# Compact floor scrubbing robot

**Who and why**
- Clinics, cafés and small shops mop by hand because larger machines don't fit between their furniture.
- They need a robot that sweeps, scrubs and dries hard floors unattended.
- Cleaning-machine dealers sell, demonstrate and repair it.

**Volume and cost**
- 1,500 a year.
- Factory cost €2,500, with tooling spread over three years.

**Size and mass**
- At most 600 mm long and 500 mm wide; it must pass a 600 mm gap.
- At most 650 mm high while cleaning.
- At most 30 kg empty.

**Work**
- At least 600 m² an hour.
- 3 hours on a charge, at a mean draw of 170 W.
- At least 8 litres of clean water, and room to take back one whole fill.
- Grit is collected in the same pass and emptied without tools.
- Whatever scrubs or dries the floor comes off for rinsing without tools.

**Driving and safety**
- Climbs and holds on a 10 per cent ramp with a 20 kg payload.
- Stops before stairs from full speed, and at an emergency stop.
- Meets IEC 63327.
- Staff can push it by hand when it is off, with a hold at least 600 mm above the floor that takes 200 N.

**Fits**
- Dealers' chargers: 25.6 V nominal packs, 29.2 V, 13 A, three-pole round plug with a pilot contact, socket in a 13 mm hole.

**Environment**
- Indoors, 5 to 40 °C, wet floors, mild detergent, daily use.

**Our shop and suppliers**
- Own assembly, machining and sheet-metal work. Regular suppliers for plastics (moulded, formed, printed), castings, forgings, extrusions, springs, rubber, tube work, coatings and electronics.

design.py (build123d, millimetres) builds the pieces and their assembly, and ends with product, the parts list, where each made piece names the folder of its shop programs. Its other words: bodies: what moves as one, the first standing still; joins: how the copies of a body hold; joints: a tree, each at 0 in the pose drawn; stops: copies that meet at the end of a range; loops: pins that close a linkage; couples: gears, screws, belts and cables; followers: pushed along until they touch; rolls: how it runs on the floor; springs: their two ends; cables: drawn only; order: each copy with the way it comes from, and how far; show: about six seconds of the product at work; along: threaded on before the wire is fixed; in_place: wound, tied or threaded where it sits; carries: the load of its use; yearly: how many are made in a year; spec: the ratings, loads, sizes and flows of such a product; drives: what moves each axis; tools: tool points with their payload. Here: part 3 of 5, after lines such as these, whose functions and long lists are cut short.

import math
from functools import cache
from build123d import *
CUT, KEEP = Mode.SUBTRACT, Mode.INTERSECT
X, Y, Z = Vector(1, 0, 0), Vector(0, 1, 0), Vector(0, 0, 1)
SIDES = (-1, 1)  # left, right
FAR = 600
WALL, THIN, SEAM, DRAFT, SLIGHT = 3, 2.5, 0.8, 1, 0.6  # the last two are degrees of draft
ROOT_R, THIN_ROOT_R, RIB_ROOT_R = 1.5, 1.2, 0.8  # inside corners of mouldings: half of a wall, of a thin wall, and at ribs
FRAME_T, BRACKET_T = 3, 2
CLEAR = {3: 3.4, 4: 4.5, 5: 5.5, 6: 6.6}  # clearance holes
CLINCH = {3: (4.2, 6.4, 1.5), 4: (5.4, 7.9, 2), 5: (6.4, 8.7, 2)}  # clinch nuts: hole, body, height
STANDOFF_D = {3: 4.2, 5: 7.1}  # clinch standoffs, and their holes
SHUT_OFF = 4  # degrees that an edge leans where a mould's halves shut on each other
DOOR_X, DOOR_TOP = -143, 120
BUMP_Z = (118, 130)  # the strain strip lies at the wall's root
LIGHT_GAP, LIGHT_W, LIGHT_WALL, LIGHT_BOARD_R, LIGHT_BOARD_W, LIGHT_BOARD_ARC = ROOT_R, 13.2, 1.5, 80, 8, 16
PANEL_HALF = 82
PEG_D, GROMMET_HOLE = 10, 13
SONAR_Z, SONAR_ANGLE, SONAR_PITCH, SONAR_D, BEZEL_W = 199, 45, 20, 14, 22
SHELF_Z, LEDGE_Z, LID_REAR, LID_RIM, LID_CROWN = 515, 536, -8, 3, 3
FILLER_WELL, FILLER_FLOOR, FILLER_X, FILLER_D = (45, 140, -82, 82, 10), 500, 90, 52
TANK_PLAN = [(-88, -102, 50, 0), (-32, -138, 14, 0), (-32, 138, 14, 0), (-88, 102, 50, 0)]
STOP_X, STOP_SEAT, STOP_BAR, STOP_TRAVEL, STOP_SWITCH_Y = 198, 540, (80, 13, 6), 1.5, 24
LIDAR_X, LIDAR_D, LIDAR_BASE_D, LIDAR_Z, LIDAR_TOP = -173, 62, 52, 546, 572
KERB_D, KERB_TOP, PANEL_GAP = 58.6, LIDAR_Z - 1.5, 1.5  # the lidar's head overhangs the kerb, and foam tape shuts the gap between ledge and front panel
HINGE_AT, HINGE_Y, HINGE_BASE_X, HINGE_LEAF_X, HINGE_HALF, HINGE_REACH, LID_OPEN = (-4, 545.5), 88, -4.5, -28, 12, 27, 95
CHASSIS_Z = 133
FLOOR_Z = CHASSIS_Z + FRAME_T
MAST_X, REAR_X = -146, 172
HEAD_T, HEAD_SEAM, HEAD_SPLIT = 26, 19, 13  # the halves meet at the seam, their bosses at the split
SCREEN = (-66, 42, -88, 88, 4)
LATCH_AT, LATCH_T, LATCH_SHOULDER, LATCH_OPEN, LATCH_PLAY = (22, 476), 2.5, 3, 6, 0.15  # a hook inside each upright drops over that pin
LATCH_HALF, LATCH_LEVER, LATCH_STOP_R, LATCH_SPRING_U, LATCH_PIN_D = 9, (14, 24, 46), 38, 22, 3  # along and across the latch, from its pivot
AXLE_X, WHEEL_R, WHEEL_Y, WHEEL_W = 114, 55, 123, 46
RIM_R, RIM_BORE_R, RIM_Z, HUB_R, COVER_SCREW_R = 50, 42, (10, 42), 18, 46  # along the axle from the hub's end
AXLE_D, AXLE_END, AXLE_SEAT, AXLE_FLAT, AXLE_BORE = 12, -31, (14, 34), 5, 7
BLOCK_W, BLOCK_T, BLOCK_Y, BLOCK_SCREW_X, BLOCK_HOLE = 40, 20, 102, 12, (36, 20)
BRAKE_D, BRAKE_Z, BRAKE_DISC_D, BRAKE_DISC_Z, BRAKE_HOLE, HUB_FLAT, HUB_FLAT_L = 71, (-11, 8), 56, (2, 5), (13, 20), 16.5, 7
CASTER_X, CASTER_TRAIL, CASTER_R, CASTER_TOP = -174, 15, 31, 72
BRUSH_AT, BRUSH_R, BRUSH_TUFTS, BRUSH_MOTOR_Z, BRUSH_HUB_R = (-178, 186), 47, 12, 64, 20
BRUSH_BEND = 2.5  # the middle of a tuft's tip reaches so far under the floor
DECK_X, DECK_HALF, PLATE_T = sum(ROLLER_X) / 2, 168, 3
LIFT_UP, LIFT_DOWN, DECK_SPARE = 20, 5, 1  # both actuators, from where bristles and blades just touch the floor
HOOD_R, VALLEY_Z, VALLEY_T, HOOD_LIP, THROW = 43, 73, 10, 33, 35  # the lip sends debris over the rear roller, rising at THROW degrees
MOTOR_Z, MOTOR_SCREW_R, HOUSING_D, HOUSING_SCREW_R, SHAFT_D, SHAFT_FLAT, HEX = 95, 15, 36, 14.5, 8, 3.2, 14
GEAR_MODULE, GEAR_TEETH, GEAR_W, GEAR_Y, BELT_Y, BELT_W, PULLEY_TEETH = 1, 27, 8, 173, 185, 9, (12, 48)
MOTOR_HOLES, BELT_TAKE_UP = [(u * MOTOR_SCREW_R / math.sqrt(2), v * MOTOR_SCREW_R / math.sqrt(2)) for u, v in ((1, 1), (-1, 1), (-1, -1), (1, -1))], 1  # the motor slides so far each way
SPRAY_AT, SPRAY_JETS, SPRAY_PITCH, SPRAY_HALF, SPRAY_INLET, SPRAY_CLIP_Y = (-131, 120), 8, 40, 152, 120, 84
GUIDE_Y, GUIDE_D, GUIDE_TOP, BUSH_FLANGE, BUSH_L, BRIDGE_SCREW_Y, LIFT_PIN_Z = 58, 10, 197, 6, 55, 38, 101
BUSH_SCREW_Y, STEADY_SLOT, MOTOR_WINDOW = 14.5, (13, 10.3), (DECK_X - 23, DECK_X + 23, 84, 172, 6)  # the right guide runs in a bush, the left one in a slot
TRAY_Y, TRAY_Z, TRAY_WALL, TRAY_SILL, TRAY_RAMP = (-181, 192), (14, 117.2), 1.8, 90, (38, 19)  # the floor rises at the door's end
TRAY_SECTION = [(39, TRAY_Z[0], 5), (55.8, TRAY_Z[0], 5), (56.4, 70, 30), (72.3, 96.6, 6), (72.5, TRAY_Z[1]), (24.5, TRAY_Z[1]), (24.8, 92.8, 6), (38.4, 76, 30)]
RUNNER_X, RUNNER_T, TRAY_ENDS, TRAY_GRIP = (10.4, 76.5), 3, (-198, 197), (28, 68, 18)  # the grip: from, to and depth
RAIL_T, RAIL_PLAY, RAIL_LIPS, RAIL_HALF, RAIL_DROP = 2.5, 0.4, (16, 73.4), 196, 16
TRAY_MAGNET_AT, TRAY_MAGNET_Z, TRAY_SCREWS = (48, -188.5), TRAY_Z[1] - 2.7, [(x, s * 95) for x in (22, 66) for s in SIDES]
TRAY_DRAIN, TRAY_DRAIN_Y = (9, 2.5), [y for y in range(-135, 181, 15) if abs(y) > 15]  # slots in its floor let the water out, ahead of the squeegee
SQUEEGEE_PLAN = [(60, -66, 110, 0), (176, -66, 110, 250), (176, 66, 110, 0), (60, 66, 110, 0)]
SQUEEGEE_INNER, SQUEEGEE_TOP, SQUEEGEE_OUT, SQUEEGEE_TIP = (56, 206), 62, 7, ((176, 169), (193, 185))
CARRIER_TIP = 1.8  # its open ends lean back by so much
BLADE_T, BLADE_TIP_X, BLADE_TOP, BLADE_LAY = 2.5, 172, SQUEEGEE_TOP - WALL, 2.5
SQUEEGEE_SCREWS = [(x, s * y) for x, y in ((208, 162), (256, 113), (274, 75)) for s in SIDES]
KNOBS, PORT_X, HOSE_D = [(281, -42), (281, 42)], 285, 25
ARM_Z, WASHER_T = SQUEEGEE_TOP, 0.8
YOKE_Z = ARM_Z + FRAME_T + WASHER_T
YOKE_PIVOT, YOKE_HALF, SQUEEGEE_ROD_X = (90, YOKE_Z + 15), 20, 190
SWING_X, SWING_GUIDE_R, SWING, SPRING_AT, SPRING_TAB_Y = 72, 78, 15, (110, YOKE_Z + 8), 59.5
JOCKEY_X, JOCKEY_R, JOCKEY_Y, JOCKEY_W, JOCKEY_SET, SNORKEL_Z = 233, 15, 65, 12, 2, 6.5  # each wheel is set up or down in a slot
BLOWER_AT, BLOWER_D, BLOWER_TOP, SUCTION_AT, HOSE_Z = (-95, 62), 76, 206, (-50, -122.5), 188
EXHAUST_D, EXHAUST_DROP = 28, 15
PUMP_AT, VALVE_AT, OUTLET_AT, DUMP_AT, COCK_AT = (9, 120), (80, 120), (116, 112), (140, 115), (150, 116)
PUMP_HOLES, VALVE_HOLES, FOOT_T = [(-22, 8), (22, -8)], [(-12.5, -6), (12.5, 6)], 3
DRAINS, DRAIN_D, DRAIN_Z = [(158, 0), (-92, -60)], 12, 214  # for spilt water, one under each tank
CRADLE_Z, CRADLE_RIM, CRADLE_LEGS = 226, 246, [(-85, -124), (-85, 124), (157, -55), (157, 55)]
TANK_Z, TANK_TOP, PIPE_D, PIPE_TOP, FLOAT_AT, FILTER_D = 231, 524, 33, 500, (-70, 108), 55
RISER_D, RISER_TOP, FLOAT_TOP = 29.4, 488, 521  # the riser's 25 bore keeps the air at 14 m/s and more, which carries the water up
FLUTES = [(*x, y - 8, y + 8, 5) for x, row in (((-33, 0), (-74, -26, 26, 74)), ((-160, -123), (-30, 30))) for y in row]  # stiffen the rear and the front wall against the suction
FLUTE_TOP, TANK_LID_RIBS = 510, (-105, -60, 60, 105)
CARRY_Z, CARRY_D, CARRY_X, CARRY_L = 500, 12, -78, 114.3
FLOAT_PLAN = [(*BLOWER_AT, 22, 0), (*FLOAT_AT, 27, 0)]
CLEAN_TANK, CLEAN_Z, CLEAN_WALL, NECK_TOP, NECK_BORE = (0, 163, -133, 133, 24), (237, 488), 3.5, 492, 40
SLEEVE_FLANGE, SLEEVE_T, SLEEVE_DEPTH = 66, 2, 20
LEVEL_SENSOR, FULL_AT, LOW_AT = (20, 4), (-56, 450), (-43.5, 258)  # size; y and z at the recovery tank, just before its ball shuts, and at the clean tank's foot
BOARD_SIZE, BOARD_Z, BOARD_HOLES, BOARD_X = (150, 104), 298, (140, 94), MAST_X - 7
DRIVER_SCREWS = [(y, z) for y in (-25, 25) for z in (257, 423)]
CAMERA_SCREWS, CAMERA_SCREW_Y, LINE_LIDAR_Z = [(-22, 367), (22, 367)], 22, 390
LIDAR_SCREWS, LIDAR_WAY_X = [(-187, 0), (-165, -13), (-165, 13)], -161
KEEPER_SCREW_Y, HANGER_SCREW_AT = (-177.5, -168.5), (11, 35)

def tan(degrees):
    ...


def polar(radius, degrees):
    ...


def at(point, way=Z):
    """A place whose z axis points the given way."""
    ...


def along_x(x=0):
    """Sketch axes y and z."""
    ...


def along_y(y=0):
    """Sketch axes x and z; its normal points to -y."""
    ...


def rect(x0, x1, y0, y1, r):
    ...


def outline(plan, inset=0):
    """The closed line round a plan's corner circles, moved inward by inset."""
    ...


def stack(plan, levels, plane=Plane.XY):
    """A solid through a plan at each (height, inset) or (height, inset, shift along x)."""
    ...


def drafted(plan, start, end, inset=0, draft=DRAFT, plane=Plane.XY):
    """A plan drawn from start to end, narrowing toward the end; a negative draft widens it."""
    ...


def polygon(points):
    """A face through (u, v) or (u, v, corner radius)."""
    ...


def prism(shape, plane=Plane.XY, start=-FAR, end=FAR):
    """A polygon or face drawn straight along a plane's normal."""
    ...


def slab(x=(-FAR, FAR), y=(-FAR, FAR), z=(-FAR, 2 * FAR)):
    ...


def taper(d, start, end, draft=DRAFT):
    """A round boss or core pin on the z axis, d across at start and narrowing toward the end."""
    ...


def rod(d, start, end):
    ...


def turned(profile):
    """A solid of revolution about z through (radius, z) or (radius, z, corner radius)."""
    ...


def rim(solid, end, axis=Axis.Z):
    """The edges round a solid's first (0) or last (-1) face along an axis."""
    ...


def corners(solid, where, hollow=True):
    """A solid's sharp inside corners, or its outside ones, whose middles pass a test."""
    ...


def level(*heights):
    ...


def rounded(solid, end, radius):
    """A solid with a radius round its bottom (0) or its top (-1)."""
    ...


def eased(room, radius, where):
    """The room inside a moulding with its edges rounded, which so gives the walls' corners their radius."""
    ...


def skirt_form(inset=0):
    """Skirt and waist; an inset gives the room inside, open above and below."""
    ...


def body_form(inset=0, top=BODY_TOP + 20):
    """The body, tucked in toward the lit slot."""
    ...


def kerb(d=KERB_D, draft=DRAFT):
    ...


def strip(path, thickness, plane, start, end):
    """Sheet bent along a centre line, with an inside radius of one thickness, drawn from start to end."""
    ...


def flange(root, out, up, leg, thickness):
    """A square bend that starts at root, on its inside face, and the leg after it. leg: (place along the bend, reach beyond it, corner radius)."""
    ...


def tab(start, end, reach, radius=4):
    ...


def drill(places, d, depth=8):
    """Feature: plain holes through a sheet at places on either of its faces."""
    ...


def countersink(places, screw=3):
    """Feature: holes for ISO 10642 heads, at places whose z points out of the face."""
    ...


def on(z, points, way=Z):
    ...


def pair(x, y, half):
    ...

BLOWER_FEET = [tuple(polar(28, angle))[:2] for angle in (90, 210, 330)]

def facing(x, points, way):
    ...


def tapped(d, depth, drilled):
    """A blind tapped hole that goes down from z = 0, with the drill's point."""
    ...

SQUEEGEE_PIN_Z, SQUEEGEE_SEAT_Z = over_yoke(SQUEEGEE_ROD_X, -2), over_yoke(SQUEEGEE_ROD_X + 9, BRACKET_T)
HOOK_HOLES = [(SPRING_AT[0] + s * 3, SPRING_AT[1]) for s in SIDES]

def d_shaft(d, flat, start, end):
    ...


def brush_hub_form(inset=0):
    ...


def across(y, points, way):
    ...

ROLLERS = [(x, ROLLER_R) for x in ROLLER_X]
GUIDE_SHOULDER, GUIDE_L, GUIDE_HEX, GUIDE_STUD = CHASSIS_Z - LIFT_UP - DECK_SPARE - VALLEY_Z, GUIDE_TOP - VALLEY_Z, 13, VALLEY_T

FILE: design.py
def make_deck_guide():
    r, top = GUIDE_D / 2 - 0.03, GUIDE_L
    with BuildPart() as part:
        with BuildSketch(Plane.XY.offset(-GUIDE_STUD)):
            RegularPolygon(GUIDE_HEX / 2, 6, major_radius=False)
        extrude(amount=GUIDE_STUD + top)
        add(turned([(0, -GUIDE_STUD), (1.9, -GUIDE_STUD), (2.5, 0.6 - GUIDE_STUD), (2.5, -1.5), (1.9, -1.5), (1.9, 0), (8, 0), (8, GUIDE_SHOULDER), (r, GUIDE_SHOULDER),
                    (r, top - 1), (r - 1, top), (0, top)]), mode=KEEP)  # M5 stud
    return part.part


def make_lift_bridge():
    t = FRAME_T
    half = [(BRIDGE_SCREW_Y + 8, VALLEY_Z + t / 2), (21, VALLEY_Z + t / 2), (21, LIFT_PIN_Z + 2 + t / 2)]
    with BuildPart() as part:
        add(strip(half + [(-y, z) for y, z in half[::-1]], t, along_x(), -8, 8))
        drill(on(VALLEY_Z, pair(0, 0, BRIDGE_SCREW_Y)), CLINCH[4][0])
        with BuildSketch(Plane.XY.offset(LIFT_PIN_Z + 2)):  # the actuator's rod only lifts, and doesn't guide
            SlotOverall(12, 9.4, rotation=90)
        extrude(amount=t, mode=CUT)
    return part.part


def make_guide_steady():
    """Keeps the deck from turning about its right guide; the slot takes up any error in the guides' spacing."""
    with BuildPart() as part:
        with BuildSketch():
            RectangleRounded(25, 2 * BUSH_SCREW_Y + 14, 5)
            SlotOverall(*STEADY_SLOT, rotation=90, mode=CUT)
            with Locations(*pair(0, 0, BUSH_SCREW_Y)):
                Circle(CLEAR[4] / 2, mode=CUT)
        extrude(amount=BUSH_FLANGE)
    return part.part


RAIL_Z = FLOOR_Z - RAIL_DROP - RAIL_T  # under its roof


def rail_section():
    (front, rear), seat, top = (RUNNER_X[0] - RAIL_PLAY, RUNNER_X[1] + RAIL_PLAY), TRAY_Z[1] - RUNNER_T, RAIL_Z + RAIL_T
    return polygon([(RAIL_LIPS[0], seat, 0.5), (RAIL_LIPS[0], seat - 2, 0.5), (front - 2, seat - 2, 1), (front - 2, top, 1), (rear + 2, top, 1), (rear + 2, seat - 2, 1), (RAIL_LIPS[1], seat - 2, 0.5),
                    (RAIL_LIPS[1], seat, 0.5), (rear, seat, 0.4), (rear, RAIL_Z, 0.4), (front, RAIL_Z, 0.4), (front, seat, 0.4)])


def make_tray_lid():
    """The tray's roof, with the two lips that it slides on."""
    with BuildPart() as part:
        add(prism(rail_section(), along_y(), -RAIL_HALF, RAIL_HALF))
        countersink(on(RAIL_Z, TRAY_SCREWS, -Z))
        drill(on(RAIL_Z, [TRAY_MAGNET_AT]), 10.1, 2 * RAIL_T)
    return part.part


def tray_form(inset=0):
    """A trough that widens over the roller and the wheel; an inset gives the room inside, open above."""
    (left, right), (low, high), (run, rise) = TRAY_Y, TRAY_Z, TRAY_RAMP
    top, lean = high + 2 * inset, lambda z: (high - z) * tan(DRAFT)
    section = polygon([(x, top if z == high else z, *r) for x, z, *r in TRAY_SECTION])
    foot = (low,) if inset else (low, 1.5 * TRAY_WALL)
    ends = polygon([(left + run, *foot), (right - lean(low), *foot), (right - lean(top), top), (left + lean(top), top), (left + lean(low + rise), low + rise, 8)])
    section, ends = [Face(face.outer_wire().offset_2d(-inset)) if inset else face for face in (section, ends)]
    return prism(section, along_y()) & prism(ends, along_x())


def tray_mouth():
    """Wider than the bristles."""
    left, right, top = TRAY_Y[0] + 8, TRAY_Y[1] - 8, TRAY_Z[1] + 5
    lean = (top - TRAY_SILL) * tan(SHUT_OFF)
    return prism([(left, TRAY_SILL, 4), (right, TRAY_SILL, 4), (right + lean, top), (left - lean, top)], along_x(), 0, 32)


def tray_drains():
    x, (length, width) = (TRAY_SECTION[0][0] + TRAY_SECTION[1][0]) / 2, TRAY_DRAIN
    return [drafted(rect(x - length / 2, x + length / 2, y - width / 2, y + width / 2, 1), TRAY_Z[0] + 3, TRAY_Z[0] - 0.5, draft=3) for y in TRAY_DRAIN_Y]


def make_debris_tray():
    top, (start, end, deep) = TRAY_Z[1], TRAY_GRIP
    with BuildPart() as part:
        add([tray_form(), drafted(rect(*RUNNER_X, *TRAY_ENDS, 4), top, top - RUNNER_T)])
        fillet(corners(part.part, level(top - RUNNER_T)), RIB_ROOT_R)
        add(drafted(rect(start, end, TRAY_ENDS[0] + 0.3, TRAY_ENDS[0] + 2.7, 1), top - RUNNER_T, top - deep))  # a finger hooks behind this
        with Locations(TRAY_MAGNET_AT):
            add(taper(12.4, top, top - 4.6, 2))
        add([eased(tray_form(TRAY_WALL), TRAY_WALL / 2, lambda point: point.Z < top), tray_mouth(), *tray_drains()], mode=CUT)
        with Locations(TRAY_MAGNET_AT):
            add(rod(10.1, TRAY_MAGNET_Z, top), mode=CUT)
    return part.part


# ---------------------------------------------------------------- squeegee

def crescent(outer, inner, tip, top, bottom, draft=SLIGHT, lean=2 * SLIGHT):
    """The squeegee's plan, moved in from its rear face, its front face and its ends; it widens downward."""
    x, radius = SQUEEGEE_INNER
    (x0, y0), (x1, y1) = SQUEEGEE_TIP
    form = drafted(SQUEEGEE_PLAN, top, bottom, outer - SQUEEGEE_OUT, -draft) - Pos(x, 0, 0) * taper(2 * (radius + inner), top, bottom, draft)
    for s in SIDES:
        inward = Vector(y1 - y0, s * (x0 - x1)).normalized()
        form -= Plane(Vector(x0, s * y0, top) + inward * tip, Z.cross(inward), Z * tan(lean) - inward).location * slab(x=(-150, 150), y=(-100, 100), z=(0, 200))
    return form & slab(x=(150, FAR))


def front_wall_cut():
    """The carrier's front wall is short, so that the front blade can bend."""
    return Pos(SQUEEGEE_INNER[0], 0, 0) * rod(2 * (SQUEEGEE_INNER[1] + 6), 0, 46) & prism(Face(outline(SQUEEGEE_PLAN, WALL - SQUEEGEE_OUT + 0.5)))


def make_squeegee_carrier():
    with BuildPart() as part:
        add(crescent(0, 0, CARRIER_TIP, SQUEEGEE_TOP, 25, lean=SHUT_OFF))
        add([rounded(crescent(WALL, THIN, -5, BLADE_TOP, 24), -1, THIN_ROOT_R), front_wall_cut()], mode=CUT)
        with Locations((PORT_X, 0)):  # for a 25 mm hose
            add(taper(HOSE_D + 0.4, SQUEEGEE_TOP, SQUEEGEE_TOP + 26, SLIGHT))
            add(taper(HOSE_D - 3.8, BLADE_TOP - 1, SQUEEGEE_TOP + 27, SLIGHT), mode=CUT)
        fillet(corners(part.part, level(SQUEEGEE_TOP)), RIB_ROOT_R)
        drill(on(BLADE_TOP, SQUEEGEE_SCREWS), 3.2)
        drill(on(BLADE_TOP, KNOBS), CLEAR[6])
    return part.part

def holder_form(inset=0):
    squeeze = 0.4
    return crescent(WALL + BLADE_T - squeeze + inset, THIN + BLADE_T - squeeze + inset, 9 + inset, BLADE_TOP - THIN - inset, 28 - bool(inset))


def make_blade_holder():
    with BuildPart() as part:
        add(holder_form() - eased(holder_form(2.2), THIN_ROOT_R, lambda point: point.Z > 28))
        for points, d, deep in ((SQUEEGEE_SCREWS, 6.2, 9), (KNOBS, 13.4, 14)):
            with Locations(*points):
                add([taper(d, BLADE_TOP - 3.5, BLADE_TOP), taper(d, BLADE_TOP - 3.5, BLADE_TOP - deep)])
        for points, d, deep in ((SQUEEGEE_SCREWS, 2.5, 7.6), (KNOBS, 8, 11)):
            with Locations(*points):
                add(rod(d, BLADE_TOP - deep, BLADE_TOP), mode=CUT)
        with Locations((PORT_X, 0)):  # the snorkel takes the water off the floor
            add([taper(HOSE_D + 0.6, BLADE_TOP - 3.5, end, SLIGHT) for end in (BLADE_TOP, SNORKEL_Z)])
            add(taper(HOSE_D - 3.8, BLADE_TOP, SNORKEL_Z, SLIGHT), mode=CUT)
        fillet(corners(part.part, level(BLADE_TOP - THIN, BLADE_TOP - THIN - 2.2)), RIB_ROOT_R)
    return part.part


def rear_blade_room(inset):
    return prism(Face(outline(SQUEEGEE_PLAN, WALL - SQUEEGEE_OUT + inset)))


def front_blade_room(inset):
    return Pos(SQUEEGEE_INNER[0], 0, 0) * rod(2 * (SQUEEGEE_INNER[1] + THIN + inset), -FAR, FAR)


def make_rear_blade():
    with BuildPart() as part:
        outside = stack(SQUEEGEE_PLAN, [(z, WALL - SQUEEGEE_OUT + inset) for z, inset in ((-10, 0), (BLADE_TOP - 1, 0), (BLADE_TOP, 1))])  # the bevel clears the carrier's corner
        add((outside - rear_blade_room(BLADE_T)) & prism([(BLADE_TIP_X, -BLADE_LAY), (FAR, -BLADE_LAY), (FAR, BLADE_TOP), (196, BLADE_TOP), (196, 47), (BLADE_TIP_X, 47)], along_y()))
        add((rear_blade_room(1.5) - rear_blade_room(BLADE_T + 2.5)) & slab(x=(200, FAR), z=(BLADE_TOP - THIN, BLADE_TOP)))  # lip that the holder traps
    return part.part


def make_front_blade():
    with BuildPart() as part:
        near, far = SQUEEGEE_INNER[1] + THIN, SQUEEGEE_INNER[1] + THIN + BLADE_T
        add(Pos(SQUEEGEE_INNER[0], 0, 0) * Rot(0, 0, 180) * turned([(near, -BLADE_LAY), (far, -BLADE_LAY), (far, BLADE_TOP), (near, BLADE_TOP, THIN_ROOT_R)]) & slab(x=(186, FAR)))
        add((front_blade_room(BLADE_T + 2.5) - front_blade_room(1.5)) & slab(x=(190, FAR), z=(BLADE_TOP - THIN, BLADE_TOP)))
        with Locations(*[Pos(SQUEEGEE_INNER[0], 0, 0) * Rot(0, 0, 9 * k) for k in range(-4, 5)]):  # notches let the water in
            add(slab(x=(SQUEEGEE_INNER[1], SQUEEGEE_INNER[1] + 8), y=(-2, 2), z=(-BLADE_LAY, 7 - BLADE_LAY)), mode=CUT)
    return part.part


def make_yoke_hanger():
    """One of two angles, on the pivot's x."""
    t, z, (x, y) = BRACKET_T, YOKE_PIVOT[1], HANGER_SCREW_AT
    face, root, half = YOKE_HALF + 0.4 + t, CHASSIS_Z - 2 * t, x + 7
    edge = [(half, root), (half, root - 3, 2), (10, root - 8, 3), (10, z - 9, 8)]
    with BuildPart() as part:
        add(prism(edge + [(-u, *rest) for u, *rest in edge[::-1]], along_y(), -face, t - face))
        add(flange((0, face, root), Z, Y, tab(-half, half, y + 7 - face - t), t))
        drill(on(CHASSIS_Z, [(s * x, y) for s in SIDES]), CLINCH[4][0])
        drill([at((0, face, z), Y)], 6.2)
    return part.part


def make_yoke():
    t, (x, z) = BRACKET_T, YOKE_PIVOT
    web, nose, front, rear, start = YOKE_HALF - 2 * t, SWING_X - 10, x - 9, 178, YOKE_Z + 2 * t
    with BuildPart() as part:
        add(prism([(nose, -9, 5), (front, -web), (rear, -web), (SQUEEGEE_ROD_X + 14, -12, 5), (SQUEEGEE_ROD_X + 14, 12, 5), (rear, web), (front, web), (nose, 9, 5)], Plane.XY, YOKE_Z, YOKE_Z + t))
        for s in SIDES:
            add(flange((0, s * web, YOKE_Z + t), s * Y, Z, [(front, 0), (rear, 0), (rear, 8, 3), (x + 8, z + 8 - start, 10), (front, z + 8 - start, 6)], t))
        drill([at((x, 0, z), Y)], 6.2, 100)
        drill(across(0, HOOK_HOLES, Y), 3, 100)
        drill(on(YOKE_Z, [(SWING_X, 0), (SWING_X + SWING_GUIDE_R, 0)]), 5.2)
        with BuildSketch(Plane.XY.offset(YOKE_Z)):
            with Locations((SQUEEGEE_ROD_X, 0)):
                SlotOverall(12, 8.6)
        extrude(amount=t, mode=CUT)
    return part.part


YOKE_PIN_HALF = YOKE_HALF + 0.4 + BRACKET_T
YOKE_PIN_GRIP = 2 * YOKE_PIN_HALF + 0.2


def make_squeegee_arm():
    t, half = FRAME_T, 56
    spring, root = SPRING_AT[0], SPRING_TAB_Y - t
    fore = [(SWING_X - 12, 12, 9), (spring - 8, 30, 5), (spring - 8, root), (spring + 8, root), (spring + 8, 38, 5), (SQUEEGEE_ROD_X - 3, half, 20)]
    aft = [(JOCKEY_X - 8, half, 2), (JOCKEY_X - 8, JOCKEY_Y - t), (JOCKEY_X + 8, JOCKEY_Y - t), (JOCKEY_X + 8, half, 2), (KNOBS[1][0] + 10, half, 5),
           (KNOBS[1][0] + 10, KNOBS[1][1] + 3.3, 2), (KNOBS[1][0] - 3.4, KNOBS[1][1] + 3.3, 3.2), (KNOBS[1][0] - 3.4, KNOBS[1][1] - 3.3, 3.2), (KNOBS[1][0] + 10, KNOBS[1][1] - 3.3, 2),
           (KNOBS[1][0] + 10, 18, 5), (PORT_X - 18, 18, 16)]
    with BuildPart() as part:
        add(prism(fore + aft + [(x, -y, *r) for x, y, *r in (fore + aft)[::-1]], Plane.XY, ARM_Z, ARM_Z + t))
        for s in SIDES:
            add(flange((0, s * root, ARM_Z + t), s * Y, Z, tab(spring - 8, spring + 8, 12), t))
            add(flange((0, s * (JOCKEY_Y - t), ARM_Z), s * Y, -Z, tab(JOCKEY_X - 8, JOCKEY_X + 8, ARM_Z - t - JOCKEY_R + 9, 6), t))
        drill(across(0, HOOK_HOLES, Y), 3, 200)
        with BuildSketch(along_y()):
            with Locations((JOCKEY_X, JOCKEY_R)):
                SlotCenterToCenter(2 * JOCKEY_SET, 5.2, rotation=90)
        extrude(amount=JOCKEY_Y + t, both=True, mode=CUT)
        drill([Pos(SWING_X, 0, ARM_Z)], 6.2)
        with BuildSketch(Plane.XY.offset(ARM_Z)):
            for radius, width, angle in ((SWING_GUIDE_R, 6.2, SWING - 0.05), (SQUEEGEE_ROD_X - SWING_X, 15, SWING + 2)):
                with BuildLine(mode=Mode.PRIVATE):
                    arc = CenterArc((SWING_X, 0), radius, -angle, 2 * angle)
                SlotArc(arc, width)
        extrude(amount=t, mode=CUT)
    return part.part


# ---------------------------------------------------------------- tanks; none is shown

def cradle_form(inset=0):
    top, floor = CRADLE_RIM + bool(inset), CRADLE_Z + inset
    form = drafted(rect(-140, -14, -155, 155, 10), top, floor, inset).fuse(drafted(rect(-60, 168.5, -139.5, 139.5, 10), top, floor, inset))
    return rounded(form.fillet(ROOT_R + inset, corners(form, lambda point: True)), 0, WALL + ROOT_R - inset)


def cradle_wells(inset=0):
    """The legs, the filter's well and the spigots for suction and spilt water, which hang under the cradle's floor."""
    top = TANK_Z if inset else CRADLE_Z + WALL
    legs = [Pos(x, y, 0) * taper(17 - 2 * inset, FLOOR_Z + inset, top, -DRAFT) for x, y in CRADLE_LEGS]
    cups = [*legs, Pos(*BLOWER_AT, 0) * taper(FILTER_D + 5.6 - 2 * inset, BLOWER_TOP + 2 + inset, top, -DRAFT)]
    return [*[rounded(cup, 0, THIN_ROOT_R) if inset == THIN else cup for cup in cups],
            Pos(*SUCTION_AT, 0) * taper(HOSE_D - 2 * min(inset, 2), BLOWER_TOP - bool(inset), top, -SLIGHT),
            *[Pos(x, y, 0) * taper(DRAIN_D - 2 * min(inset, 1.5), DRAIN_Z - bool(inset), top, -SLIGHT) for x, y in DRAINS]]


def make_cradle():
    with BuildPart() as part:
        add([cradle_form(), *cradle_wells()])
        fillet(corners(part.part, lambda point: point.X < 0 and level(CRADLE_Z)(point)), THIN_ROOT_R)
        add(cradle_form(WALL), mode=CUT)
        floor = CRADLE_Z + WALL
        for ribs, top, start, end in (((-100, -32, 32, 90), CLEAN_Z[0], -5, 148), ((-80, 10, 108), TANK_Z, -125, -26)):  # the tanks stand on these
            add([drafted(rect(start, end, y - 1.1, y + 1.1, 0.8), floor - 1, top) for y in ribs])
        add([Pos(x, y, 0) * taper(20, floor - 1, TANK_Z - 0.2) for x, y in CRADLE_LEGS[:2]])  # keep spilt water out of the front legs
        fillet(corners(part.part, level(floor)), RIB_ROOT_R)
        add(prism([(-8, floor - 1), (-2, floor - 1), (-2, floor), (-3.9, floor, RIB_ROOT_R), (-4.1, CRADLE_RIM), (-5.9, CRADLE_RIM), (-6.1, floor, RIB_ROOT_R), (-8, floor)], along_y(), -140, 140) & cradle_form(1))
        add(cradle_wells(THIN), mode=CUT)
        drill(on(FLOOR_Z, CRADLE_LEGS), CLEAR[4])
        drill(on(BLOWER_TOP + 2, [BLOWER_AT]), 28)
        drill(on(CRADLE_Z, [OUTLET_AT, DUMP_AT]), GROMMET_HOLE)  # grommets seal round the tank's outlets
    return part.part


def tank_form(inset=0):
    with BuildPart() as form:
        add(drafted(TANK_PLAN, TANK_TOP + bool(inset), TANK_Z + inset, inset, SLIGHT))
        fillet(rim(form.part, 0), 4.5 - inset)
        add([drafted(rect(*flute), TANK_Z - 1, FLUTE_TOP + inset, -inset, SLIGHT) for flute in FLUTES], mode=CUT)
    return form.part


def standpipes(inset=0):
    """One leads to the blower, one from the squeegee."""
    return [Pos(x, y, 0) * taper(d - 2 * inset, TANK_Z - bool(inset), top + bool(inset), SLIGHT) for (x, y), d, top in ((BLOWER_AT, PIPE_D, PIPE_TOP), (SUCTION_AT, RISER_D, RISER_TOP))]


def recovery_tank_moulding():
    with BuildPart() as part:
        add(tank_form() - tank_form(THIN))
        add(standpipes())
        add(standpipes(2.2), mode=CUT)
    return part.part


CARRY_SCREWS = [at((CARRY_X + s * (CARRY_L / 2 + THIN + 0.1), 0, CARRY_Z), X * s) for s in SIDES]


def make_recovery_tank():
    with BuildPart() as part:
        add(recovery_tank_moulding())
        drill(CARRY_SCREWS, 3.2)
    return part.part


def make_carry_bar():
    with BuildPart() as part:
        add(rod(CARRY_D, -CARRY_L / 2, CARRY_L / 2))
        chamfer(part.edges().filter_by(GeomType.CIRCLE), 0.5)
        with Locations(*[at((0, 0, s * CARRY_L / 2), Z * s) for s in SIDES]):
            add(tapped(3, 9, 12), mode=CUT)
    return part.part


LID_SEAT = TANK_TOP + 2


def lid_grip(inset=0):
    return rounded(drafted(rect(-86, -70, -45, 45, 6), LID_SEAT - bool(inset), LID_SEAT + 11 - inset, inset, 3), -1, THIN + THIN_ROOT_R - inset)


def make_tank_lid():
    with BuildPart() as part:
        add([drafted(TANK_PLAN, LID_SEAT, LID_SEAT + THIN, -0.6), lid_grip(), drafted(TANK_PLAN, LID_SEAT, LID_SEAT - 10, THIN + 0.4)])
        fillet(corners(part.part, level(LID_SEAT + THIN)), THIN_ROOT_R)
        fillet(corners(part.part, level(LID_SEAT)), RIB_ROOT_R)
        add([drafted(rect(-133, -22, y - 0.8, y + 0.8, 0.6), LID_SEAT + THIN, LID_SEAT + 11) for y in TANK_LID_RIBS])  # against the suction
        add([rounded(drafted(TANK_PLAN, LID_SEAT, LID_SEAT - 11, THIN + 2.4, -DRAFT), -1, THIN_ROOT_R), lid_grip(THIN)], mode=CUT)
    return part.part


def gasket(outer, inner=None, thickness=3):
    with BuildPart() as part:
        with BuildSketch():
            add(Face(outer, [inner] if inner else []))
        extrude(amount=thickness)
    return part.part


def make_lid_gasket():
    return gasket(outline(TANK_PLAN, -0.6), outline(TANK_PLAN, THIN + 0.4 - RIB_ROOT_R))


def make_filter_gasket():
    return gasket(Wire.make_circle(35), Wire.make_circle(28.5))


def make_port_gasket():
    return gasket(Wire.make_circle(21), Wire.make_circle(14.5))


def pipe_socket(d, bottom, top, wall):
    """A sleeve that wedges on a standpipe, 0.09 tight."""
    return taper(d - 0.09 + 2 * wall - 2 * (bottom - TANK_Z) * tan(SLIGHT), bottom, top, SLIGHT)


def float_form(inset=0):
    return drafted(FLOAT_PLAN, FLOAT_TOP + bool(inset), PIPE_TOP + inset, inset)


def make_float_housing():
    with BuildPart() as part:
        add([float_form(), Pos(*BLOWER_AT, 0) * taper(PIPE_D + 0.4, PIPE_TOP, PIPE_TOP - 18, SLIGHT), Pos(*FLOAT_AT, 0) * taper(43.1, PIPE_TOP, PIPE_TOP - 8, SLIGHT)])
        add([float_form(THIN), Pos(*BLOWER_AT, 0) * pipe_socket(PIPE_D, PIPE_TOP - 19, PIPE_TOP, 0), Pos(*FLOAT_AT, 0) * taper(39, PIPE_TOP - 9, PIPE_TOP)], mode=CUT)
        drill(on(PIPE_TOP, [BLOWER_AT, FLOAT_AT]), 24)  # the ball shuts the second
    return part.part


def make_float_cap():
    """Welded on the housing, which so is shut however it is turned on its standpipe."""
    with BuildPart() as part:
        add([drafted(FLOAT_PLAN, FLOAT_TOP, FLOAT_TOP + THIN), drafted(FLOAT_PLAN, FLOAT_TOP, FLOAT_TOP - 3, THIN + 0.2, 3)])
        add(drafted(FLOAT_PLAN, FLOAT_TOP, FLOAT_TOP - 4, THIN + 1.7, -3), mode=CUT)
    return part.part


STRAINER, STRAINER_Z = (-100, -25, -146, -85, 14), (RISER_TOP - 26, RISER_TOP + 24)


def strainer_form(inset=0):
    return drafted(rect(*STRAINER), STRAINER_Z[1] + bool(inset), STRAINER_Z[0] + inset, inset)


def make_strainer():
    low = STRAINER_Z[0]
    with BuildPart() as part:
        add(strainer_form() - strainer_form(2))
        with Locations(SUCTION_AT):
            add(pipe_socket(RISER_D, low, low + 24, 2))
            add(pipe_socket(RISER_D, low - 1, low + 25, 0), mode=CUT)
        with BuildSketch(Plane.XY.offset(low)):
            with Locations(*[(-83, y) for y in range(-135, -90, 6)], *[(-52, y) for y in (-99, -93)]):
                SlotOverall(22, 2.5)
        extrude(amount=2, mode=CUT)
    return part.part


def clean_tank_form(inset=0):
    low, high = CLEAN_Z
    with BuildPart() as form:
        add(stack(rect(*CLEAN_TANK), [(low + inset, inset + 1.5), ((low + high) / 2, inset), (high - inset, inset + 1.5)]))
        fillet(rim(form.part, 0) + rim(form.part, -1), 10 - inset)
        root, top, r = high - inset, NECK_TOP - inset, NECK_BORE / 2 + 14 - inset * 0.3
        add(Pos(FILLER_X, 0, 0) * turned([(0, root - 1), (r + 20, root - 1), (r + 20, root), (r + 8, root, 10 + inset), (r - 5, top, 10 - inset), (0, top)]))
    return form.part


def make_clean_tank():
    with BuildPart() as part:
        add(clean_tank_form() - clean_tank_form(CLEAN_WALL))
        drill([Pos(FILLER_X, 0, NECK_TOP)], NECK_BORE)
        drill(on(CLEAN_Z[0], [OUTLET_AT, DUMP_AT]), 12)
    return part.part


SLEEVE_D = NECK_BORE + 0.9
SLEEVE_BORE = SLEEVE_D - 2 * SLEEVE_T


def make_filler_sleeve():
    """Lies on the floor of the filler's well and slides in the tank's neck, whatever the tank's height."""
    with BuildPart() as part:
        add([taper(SLEEVE_FLANGE, SLEEVE_T, 0, 3), taper(SLEEVE_D, 0, -SLEEVE_DEPTH, SLIGHT)])
        add([taper(SLEEVE_BORE, SLEEVE_T, SLEEVE_T - SLEEVE_DEPTH, SLIGHT), rod(SLEEVE_BORE - 5, -SLEEVE_DEPTH, 0)], mode=CUT)  # the step carries the sieve
    return part.part


def make_filler_cap():
    with BuildPart() as part:
        add([taper(FILLER_D + 8, 0, 3, 3), taper(SLEEVE_BORE + 0.6, 0, -12)])
        add(taper(SLEEVE_BORE - 5, -13, 0), mode=CUT)
        add(drafted(rect(-2, 2, -22, 22, 1.5), 3, 13))  # grip
        drill([Pos(10, 0, 0)], 1.5)  # vent
    return part.part


# ---------------------------------------------------------------- circuit boards

def make_control_board():
    with BuildPart() as part:
        with BuildSketch():
            Rectangle(*BOARD_SIZE)
            with GridLocations(*BOARD_HOLES, 2, 2):
                Circle(1.6, mode=CUT)
        extrude(amount=1.6)
    return part.part


def make_light_board():
    inner, outer = LIGHT_BOARD_R - LIGHT_BOARD_W / 2, LIGHT_BOARD_R + LIGHT_BOARD_W / 2
    with BuildPart() as part:
        with BuildSketch():
            with BuildLine():
                arcs = [CenterArc((0, 0), r, -LIGHT_BOARD_ARC, 2 * LIGHT_BOARD_ARC) for r in (inner, outer)]
                for end in (0, 1):
                    Line(arcs[0] @ end, arcs[1] @ end)
            make_face()
        extrude(amount=1.6)
    return part.part


# ---------------------------------------------------------------- standard parts

def body(*shapes, less=()):
    """A bought part's outside."""
    with BuildPart() as part:
        add(list(shapes))
        if less:
            add(list(less), mode=CUT)
    return part.part


def ring(inside, outside, start, end):
    return body(rod(outside, start, end), less=[rod(inside, start, end)])


def hexagon(flats, start, end):
    return prism([tuple(polar(flats / math.sqrt(3), 60 * k))[:2] for k in range(6)], Plane.XY, start, end)


def pan_head(across, height, d, length):
    return turned([(0, -length), (d * 0.38, -length), (d / 2, d * 0.12 - length), (d / 2, 0), (across / 2, 0), (across / 2, height, height * 0.8), (0, height)])


@cache
def standard(size):
    kind, numbers = size.split()
    d, length = [*map(float, numbers.lstrip("M").split("x")), 0][:2]
    key = {3: 2, 4: 2.5, 5: 3, 6: 4, 8: 4}.get(d)
    if kind == "ISO7380":
        return body(pan_head(10.5 if d == 6 else 1.9 * d, 0.55 * d, d, length), less=[hexagon(key, 0.2 * d, d)])
    if kind == "ISO10642":
        return body(turned([(0, -length), (d / 2, -length), (d / 2, -0.62 * d), (1.12 * d, 0), (0, 0)]), less=[hexagon(key, -0.4 * d, 0)])
    if kind == "TAPPING":
        head = turned([(0, -length), (0.1 * d, -length), (d / 2, 0.8 * d - length), (d / 2, 0), (0.95 * d, 0), (0.95 * d, 0.83 * d, 0.35 * d), (0, 0.83 * d)])
        return body(head, less=[slab((-a, a), (-b, b), (0.4 * d, d)) for a, b in ((0.45 * d, 0.1 * d), (0.1 * d, 0.45 * d))])
    if kind == "ISO4026":
        return body(rod(d, -length, 0), less=[hexagon(d / 2, -0.39 * length, 0)])
    if kind == "CLINCH":
        hole, across, height = CLINCH[d]
        return body(rod(hole, -0.9, 0), rod(across, 0, height), less=[rod(d, -1, height)])
    if kind == "ISO7040":
        return body(hexagon(8, 0, 4.7), rod(7.5, 4.7, 6.2), less=[rod(d, 0, 7)])
    if kind == "DIN6799":
        outside, thickness = {5: (11, 0.7), 6: (12, 0.7)}[d]
        return body(rod(outside, 0, thickness), less=[rod(d, 0, 1), slab(x=(0, d * 2), y=(-0.4 * d, 0.4 * d))])
    if kind == "BALL":
        return body(Solid.make_sphere(d / 2))
    if kind in ("ISO2338", "MAGNET"):
        return body(rod(d, 0, length))
    return ring(d, STANDOFF_D[d], 0, length) if kind == "STANDOFF" else ring(d, d + 2, -length, 0)


BEARINGS = {"6001": (12, 17.1, 17.7, 28, 8), "608": (8, 12.5, 13.1, 22, 7)}


def inner_ring(size):
    bore, outside, _, _, width = BEARINGS[size]
    return ring(bore, outside, 0, width)


def outer_ring(size):
    _, _, inside, outside, width = BEARINGS[size]
    return ring(inside, outside, 0, width)


def shoulder_screw(length, head=4.5):
    return body(rod(10, 0, head), rod(6, -length, 0), rod(5, -length - 9.5, -length), less=[hexagon(3, head - 2.5, head)])


def grooved_pin():
    """DIN 1469, with a neck for a spring's hook."""
    neck = -FRAME_T - LATCH_SHOULDER
    return body(rod(LATCH_PIN_D + 0.04, -FRAME_T, 0), rod(LATCH_PIN_D, -8, -FRAME_T), less=[ring(1.6, 4, neck - 0.5, neck + 0.5)])


def knob(across, height, d, length):
    flutes = [Pos(polar(across * 0.6, 60 * k)) * rod(across * 0.36, 0, height) for k in range(6)]
    return body(turned([(0, -length), (d / 2, -length), (d / 2, 0), (d, 0), (d, height * 0.35), (across / 2, height * 0.45), (across / 2, height, 2), (0, height)]), less=flutes)


def clevis_pin():
    return body(rod(10, -2, 0), rod(6, 0, YOKE_PIN_GRIP + 3), less=[ring(5, 7, YOKE_PIN_GRIP, YOKE_PIN_GRIP + 0.75)])


def spring_pin():
    return body(rod(4.04, -7, 7), less=[rod(2.4, -7, 7), slab((-0.3, 0.3), (0, 3))])


def grommet():
    return body(rod(GROMMET_HOLE, 0, FRAME_T), rod(GROMMET_HOLE + 2, -1.5, 0), rod(GROMMET_HOLE + 4, FRAME_T, FRAME_T + 1.5), less=[rod(PEG_D - 0.4, -2, 5)])


# ---------------------------------------------------------------- bought units

def taps(places, d, depth):
    """The tapped holes of a bought unit, at places whose z axes point out of it."""
    return [(place, d, depth) for place in places]


def bores(holes):
    return [place * rod(d, -depth, 0) for place, d, depth in holes]


def box(x0, x1, y0, y1, r, bottom, top):
    return prism(Face(outline(rect(x0, x1, y0, y1, r))), Plane.XY, bottom, top)


def stator():
    slots = [Rot(0, 0, 360 * k / 18) * slab(x=(27, 40), y=(-1, 1)) for k in range(18)]
    return body(turned([(8, 20), (20, 20), (20, 19), (36.5, 19), (36.5, 38.5), (20, 38.5), (20, 33), (8, 33)]), less=slots)


BRAKE_TAPS = taps(on(BRAKE_Z[0], [(u * BRAKE_HOLE[0], v * BRAKE_HOLE[1]) for u in SIDES for v in SIDES], -Z), 4, 8)


def wheel_brake():
    """Coil, springs and pressure plate, with the lever that frees the wheel for pushing without power, and the lever's switch."""
    back, front = BRAKE_Z
    return body(rod(BRAKE_D, back, front), slab((30, 66), (-5, 5), (back + 3, back + 6)), slab((30, 48), (6, 12), (back + 2, back + 8)),
                less=[rod(AXLE_D + 0.4, back, 0), rod(2 * HUB_R + 1.5, -0.6, front), rod(BRAKE_DISC_D + 1, BRAKE_DISC_Z[0] - 0.1, BRAKE_DISC_Z[1] + 0.1), *bores(BRAKE_TAPS)])


def brake_disc():
    return body(rod(BRAKE_DISC_D, *BRAKE_DISC_Z), less=[rod(2 * HUB_R + 0.1, *BRAKE_DISC_Z) & slab(x=(-HUB_FLAT - 0.04, HUB_FLAT + 0.04))])


def caster_stem():
    return body(rod(10, 0, 15), hexagon(14, -4, 0), rod(10, -30, -4))


def caster_fork():
    hub = Pos(CASTER_TRAIL, 0, CASTER_R - CASTER_TOP) * Rot(90, 0, 0)
    return body(hub * rod(2 * CASTER_R - 6, -8, 8), rod(16, -36, -4), less=[rod(10.1, -30.1, 0), hub * rod(8.1, -9, 9), slab(z=(-4, 10))])


def caster_wheels():
    half = [(4, 8.2), (CASTER_R, 8.2, 3), (CASTER_R, 28, 10), (0, 28)]
    return body(turned(half + [(r, -z, *corner) for r, z, *corner in half[::-1]]))


BRUSH_MOTOR_TAPS = taps(on(0, [(s * 8.5, 0) for s in SIDES], -Z), 3, 6)
BRUSH_SHAFT_TAPS = taps(on(-20, [(0, 0)], -Z), 3, 8)


def brush_motor():
    return body(rod(25, 0, 60), rod(7, -2.5, 0), less=[rod(6.1, -3, 10), *bores(BRUSH_MOTOR_TAPS)])


def brush_motor_shaft():
    return body(d_shaft(6, 2.5, -20, -7), rod(6, -7, 10), less=bores(BRUSH_SHAFT_TAPS))


def bristle_ring():
    root, tip = Vector(BRUSH_HUB_R + 2.5, 0, 41), Vector(BRUSH_R, 0, -BRUSH_BEND)
    tuft = Solid.make_cone(2.2, 4.5, (tip - root).length, Plane(root, Y, tip - root))
    return body(rod(2 * BRUSH_HUB_R + 10, 38, 44), *[Rot(0, 0, 2 + 360 * k / BRUSH_TUFTS) * tuft for k in range(BRUSH_TUFTS)], less=[brush_hub_form(-0.03), slab(z=(-10, 0))])


ROLLER_MOTOR_TAPS = taps(on(0, MOTOR_HOLES), 3, 7)
PULLEY_R = [3 * teeth / (2 * math.pi) - 0.38 for teeth in PULLEY_TEETH]  # HTD 3M


def roller_motor():
    return body(rod(42, -80, 0), rod(16, 0, 2), less=[rod(5.1, -10, 2), *bores(ROLLER_MOTOR_TAPS)])


def roller_motor_shaft():
    return body(rod(5, -10, 12), d_shaft(5, 2, 12, BELT_Y + BELT_W + 1 - DECK_HALF))


def pulley(which, d, flat):
    r, teeth = PULLEY_R[which], PULLEY_TEETH[which]
    grooves = [Pos(polar(r - 0.3, 360 * k / teeth)) * rod(1.8, -0.5, BELT_W + 0.5) for k in range(teeth)]
    flanges = [] if which else [rod(2 * r + 4, -1, -0.5), rod(2 * r + 4, BELT_W + 0.5, BELT_W + 1)]
    return body(rod(2 * r, -0.5, BELT_W + 0.5), *flanges, less=[d_shaft(d + 0.04, flat + 0.02, -2, BELT_W + 2), *grooves])


def belt():
    plan = [(*ROLLERS[1], PULLEY_R[1], 0), (DECK_X, MOTOR_Z, PULLEY_R[0], 0)]
    return body(prism(Face(outline(plan, -1.3), [outline(plan)]), along_y(), -BELT_Y - BELT_W, -BELT_Y))


def spray_saddle():
    along = Rot(90, 0, 0)
    return body(along * rod(12, -7, 7), rod(5, 0, 18), less=[along * rod(7.96, -7, 7), rod(3, 0, 18)])


SPRAY_CLIP_TAPS = taps(on(CHASSIS_Z - SPRAY_AT[1], [(0, 0)]), 4, 7)


def spray_clip():
    return body(box(-7, 7, -6, 6, 2, -6, CHASSIS_Z - SPRAY_AT[1]), less=[Rot(90, 0, 0) * rod(7.96, -7, 7), slab((-3, 3), z=(-7, 0)), *bores(SPRAY_CLIP_TAPS)])


def deck_bush():
    """The sizes of an LMH10L."""
    return body(rod(40, 0, BUSH_FLANGE) & slab((-12.5, 12.5)), rod(19, 0, BUSH_L), less=[rod(GUIDE_D, 0, BUSH_L), *[place * rod(CLEAR[4], 0, BUSH_FLANGE) for place in on(0, pair(0, 0, BUSH_SCREW_Y))]])


ACTUATOR_TAPS = taps(on(0, pair(0, 0, 14), -Z), 3, 8)
LIFT_PINS_Z = (LIFT_PIN_Z, SQUEEGEE_PIN_Z)


def actuator():
    return body(box(-13, 13, -20, 20, 5, 0, 85), less=[rod(8.1, 0, 25), rod(12.2, 25 - LIFT_DOWN, 29 + LIFT_UP), *bores(ACTUATOR_TAPS)])


def actuator_rod(pin_z):
    reach = FLOOR_Z - pin_z
    return body(rod(8, -reach - 4, 25), rod(12, 25, 29), less=[at((0, 0, -reach), X) * rod(4, -5, 5)])


BLOWER_TAPS = taps(on(0, BLOWER_FEET, -Z), 4, 8)
BLOWER_HEIGHT = BLOWER_TOP - FLOOR_Z


def blower():
    top = BLOWER_HEIGHT
    outlet = at((0, 0, top - EXHAUST_DROP), -Y)
    return body(rod(BLOWER_D, 4, top), *[Pos(x, y) * rod(12, 0, 4) for x, y in BLOWER_FEET], outlet * rod(EXHAUST_D, 0, 50),
                less=[rod(BLOWER_D - 6, top - 25, top - 3), rod(28, top - 3, top), outlet * rod(EXHAUST_D - 4, 30, 50), rod(6.1, top - 40, top - 20), *bores(BLOWER_TAPS)])


def impeller():
    top = BLOWER_HEIGHT
    return body(rod(6, top - 40, top - 12), rod(60, top - 24, top - 22), *[Rot(0, 0, 40 * k) * slab((12, 29), (3, 4), (top - 22, top - 6)) for k in range(9)])


def dust_filter():
    return body(rounded(rod(FILTER_D, 0, TANK_Z - BLOWER_TOP - 2 - THIN), 0, ROOT_R), less=[slab((x, x + 1.5), (-18, 18)) for x in range(-18, 18, 3)])


def elbow(spigot, leg):
    """A rubber elbow whose first leg rises from z = 0 over a spigot, and whose second points along x."""
    def pipe(d):
        radius = BLOWER_TOP - HOSE_Z
        return [rod(d, 0, 12), Solid.revolve(Face(Wire.make_circle(d / 2)), 90, Axis((radius, 0, 0), -Y)), at((radius, 0, -radius), X) * rod(d, 0, leg)]
    return body(*pipe(spigot + 5), less=pipe(0.94 * spigot))


def cable_clip():
    return body(box(-5, 5, -10, 10, 1, 0, 23), less=[slab(y=(-8.8, 8.8), z=(2, 21.8)), slab(y=(7, 11), z=(19, 20))])


def post_bush():
    return body(box(-5.9, 5.9, -5.1, 5.1, 1.5, 0, 3), box(-8, 8, -6.5, 6.5, 2, -1.5, 0), less=[Pos(POST_CABLE_X, 0) * rod(2.6, -2, 3)])


POST_CABLE_X = 4.2  # the head's cable passes behind the post's pins


def pump():
    ports = at((0, 0, 44), X)
    return body(box(-26, 26, -13, 13, 3, 0, FOOT_T), box(-17, 17, -13, 13, 5, FOOT_T, 36), box(-14, 14, -10, 10, 4, 36, 52), ports * rod(5, -24, 24),
                less=[ports * rod(3, -24, 24), *[Pos(hole) * rod(CLEAR[3], 0, FOOT_T) for hole in PUMP_HOLES]])


def valve():
    ports = at((0, 0, 44), X)
    return body(box(-16, 16, -10, 10, 3, 0, FOOT_T), box(-9, 9, -10, 10, 3, FOOT_T, 52), ports * rod(5, -17, 17),
                less=[ports * rod(3, -17, 17), *[Pos(hole) * rod(CLEAR[3], 0, FOOT_T) for hole in VALVE_HOLES]])


def tank_outlet(barb, bore):
    """A bung with a lip inside the tank, and a stem that seals in the cradle's grommet."""
    lip = turned([(0, CLEAN_WALL + 0.6), (7.2, CLEAN_WALL + 0.6), (5.6, 7), (0, 7)])
    return body(rod(12.4, 0, 5), lip, rod(18, -3, 0), rod(PEG_D, -14, -3), rod(barb, -25, -14), less=[rod(bore, -25, 7)])


def drain_cock():
    spout, spindle = at((0, 0, -18), X), at((0, 0, -18), -Y)
    return body(rod(18, -27, 0), rod(13, 0, 9), rod(9.5, 9, 21), spout * rod(10, 0, 40), spindle * rod(8, 0, 14), slab((-4, 26), (-15, -12), (-22, -14)), less=[rod(7, -21, 21), spout * rod(7, 0, 40)])


def filler_sieve():
    seat = SLEEVE_T - SLEEVE_DEPTH
    return body(rod(SLEEVE_BORE - 0.2, seat, seat + 1.5), rod(31, seat - 50, seat), less=[rod(30, seat - 49.5, 0), *[slab((x, x + 1), (-8, 8), (seat - 51, seat - 49)) for x in range(-10, 10, 2)]])


def level_sensor():
    half, thickness = LEVEL_SENSOR[0] / 2, LEVEL_SENSOR[1]
    return body(box(-half, half, -half, half, 2, 0, thickness))


FLOAT_D, CAGE_H = 32, 80  # the ball rests well under the air that enters by the windows


def float_cage():
    windows = [Rot(0, 0, 60 * k) * slab((0, 30), (-6.5, 6.5), (4 - CAGE_H, -10)) for k in range(6)]
    return body(rod(39, -CAGE_H, -8), taper(39.09, -9, 0), less=[rod(FLOAT_D + 0.6, 2 - CAGE_H, 0), *windows])


def computer():
    ears = on(0, [(s * 47, t * 22.5) for s in SIDES for t in SIDES])
    fins = [slab((x, x + 3), z=(18, 24)) for x in range(-36, 36, 6)]
    return body(box(-52, 52, -28, 28, 3, 0, 2), box(-41, 41, -28, 28, 3, 2, 24), less=[*fins, *[place * rod(CLEAR[3], 0, 2) for place in ears]])

def wheel_driver():
    seat, fins = REAR_X + FRAME_T, [slab((REAR_X + 24, FAR), (y, y + 4)) for y in range(-38, 38, 8)]
    return body(*[prism(Face(outline(rect(*plan))), along_x(), seat, seat + height) for plan, height in (((-46, 46, 265, 415, 4), 29), ((-32, 32, 251, 429, 4), 3))],
                less=[*fins, *[place * rod(CLEAR[4], 0, 3) for place in facing(seat, DRIVER_SCREWS, X)]])


SENSOR_TAPS = taps(on(0, [(s * CAMERA_SCREW_Y, 0) for s in SIDES], -Z), 3, 6)


def depth_camera():
    return body(box(-32, 32, -10, 10, 5, 0, 14), less=[*[Pos(x, 0) * rod(9, 13, 14) for x in (-18, 0, 18)], *bores(SENSOR_TAPS)])


def line_lidar():
    return body(box(-28, 28, -7, 7, 3, 0, 17), less=[*[Pos(x, 0) * rod(7, 16, 17) for x in (-16, 16)], *bores(SENSOR_TAPS)])


LIDAR_FOOT = LEDGE_Z - WALL
LIDAR_TAPS = taps(on(LIDAR_FOOT, [(x - LIDAR_X, y) for x, y in LIDAR_SCREWS], -Z), 3, 7)


def lidar_base():
    return body(rod(LIDAR_BASE_D, LIDAR_FOOT, LIDAR_Z - 0.3), rod(14, LIDAR_Z - 1, LIDAR_Z + 10), less=bores(LIDAR_TAPS))


def lidar_head():
    r = LIDAR_D / 2
    window = prism(Face(outline(rect(-13, 13, LIDAR_Z + 3, LIDAR_TOP - 4, 7))), along_x(), -r, 4 - r)
    dish = [(14, LIDAR_TOP), (13, LIDAR_TOP - 0.8), (0, LIDAR_TOP - 0.8)]
    return body(turned([(7.05, LIDAR_Z), (r, LIDAR_Z, 1), (r, LIDAR_TOP, 2), *dish, (0, LIDAR_Z + 10), (7.05, LIDAR_Z + 10)]), less=[Rot(0, 0, 100) * window])


def sonar():
    return body(rod(SONAR_D - 0.1, -4.5, 1.2), rod(SONAR_D + 2, -10, -4.5), less=[rod(SONAR_D - 3, 0.7, 2)])


DROP_TAPS = taps(on(0, pair(0, 0, 9)), 3, 7)


def drop_sensor():
    return body(box(-6, 6, -13, 13, 2, -14, 0), less=bores(DROP_TAPS))


def bump_strip():
    return body((skirt_form(WALL) - skirt_form(WALL + 2.5)) & slab(x=(-FAR, DOOR_X - 7), z=BUMP_Z))


def seal_tape(side):
    """2 thick in the gap of 1.5."""
    return body((body_form(WALL + PANEL_GAP - 2) - body_form(WALL + PANEL_GAP)) & slab((-FAR, -100), (0, side * (PANEL_HALF - SEAM / 2)), (LEDGE_Z - WALL, LEDGE_Z)), less=[kerb()])


def hinge_dog(start, end, grow=0):
    """The sector between the knuckles that ends the hinge's turn."""
    sector = Solid.revolve(Plane.XZ * polygon([(1.7 - grow, HINGE_HALF), (3.5 + grow, HINGE_HALF), (3.5 + grow, HINGE_HALF + 2.5 + grow), (1.7 - grow, HINGE_HALF + 2.5 + grow)]), end - start, Axis.Z)
    return Rot(-90, 0, 0) * Rot(0, 0, start) * sector


def hinge_base():
    low, along = LEDGE_Z - HINGE_AT[1], Rot(90, 0, 0)
    holes, inner = HINGE_BASE_X - HINGE_AT[0], HINGE_HALF + 3
    lugs = [shape for s in SIDES for shape in (along * rod(7, s * (HINGE_HALF + 0.1), s * 18), slab((-2, 2), (s * inner, s * 18), (low, 0)), slab((-11, 2.5), (s * inner, s * HINGE_REACH), (low, low + 2)))]
    return body(*lugs, along * rod(3, -18, 18), less=[hinge_dog(150, 210 + LID_OPEN, 0.1), *[Pos(holes, s * 23, low) * rod(3.2, 0, 2) for s in SIDES]])


def hinge_leaf():
    low, wide, holes = LEDGE_Z + 0.2 - HINGE_AT[1], (-HINGE_HALF, HINGE_HALF), HINGE_LEAF_X - HINGE_AT[0]
    return body(Rot(90, 0, 0) * rod(7, *wide), slab((-3.5, -1.5), wide, (low, 0)), slab((holes - 4, -1.5), wide, (low, low + 1.8)), hinge_dog(150, 210),
                less=[Rot(90, 0, 0) * rod(3.05, *wide), *[Pos(holes, s * 7, low) * rod(2.4, 0, 2) for s in SIDES]])


def touch_screen():
    seat = HEAD_T - 1.5
    return body(prism(Face(outline(rect(*SCREEN), 0.3)), Plane.XY, seat, HEAD_T - 0.2), prism(Face(outline(rect(*SCREEN), 3.9)), Plane.XY, seat - 7, seat))


def stop_switch():
    barbs = [prism([(s * 5, -WALL - 0.05), (s * 6.6, -WALL - 0.05), (s * 5.8, -8), (s * 5, -8)], along_x(), -1.5, 1.5) for s in SIDES]
    return body(rod(12, -18, 0), rod(13.6, 0, 0.8), *barbs, less=[rod(4.2, -5, 1), rod(7.2, -7 - STOP_TRAVEL, -5)])


def stop_plunger():
    return body(rod(7, -7, -5), rod(4, -5, STOP_TRAVEL + STOP_BAR[2] - 1))


def rocker_switch():
    return body(slab((-9.5, 9.5), (-6.35, 6.35), (-11, 0)), slab((-3.9, 3.9), (-2.4, 2.4), (-17.1, -11)), slab((-10.5, 10.5), (-7.5, 7.5), (0, 2)),
                prism([(-8.3, 2), (8.3, 2), (8.3, 5.1), (-8.3, 3)], along_y(), -5, 5))


def charging_socket():
    return body(rod(13, -14, 0), rod(19, 0, 6), less=[rod(10, -4, 6)])


def lamp():
    return body(rod(5.8, 0, 1), turned([(0, 1), (2.5, 1), (2.5, 8.6, 2.4), (0, 8.6)]), slab((-1.5, 1.5), (-0.25, 0.25), (-4, 0)))


# ---------------------------------------------------------------- where the pieces stand; of a pair, the left one is first

def both(point, way=Z):
    """A place on the right side and its twin on the left."""
    (x, y, z), way = point, Vector(way)
    return [at((x, s * y, z), (way.X, s * way.Y, way.Z)) for s in SIDES]


def within(places, *inner):
    return [place * step for place in places for step in inner]


def up(*heights):
    return [Pos(0, 0, z) for z in heights]


WHEELS, BLOCKS = both((AXLE_X, WHEEL_Y, WHEEL_R), Y), both((AXLE_X, BLOCK_Y, WHEEL_R))
WHEEL_BEARINGS = within(WHEELS, *up(AXLE_SEAT[0] - 8, AXLE_SEAT[1]))
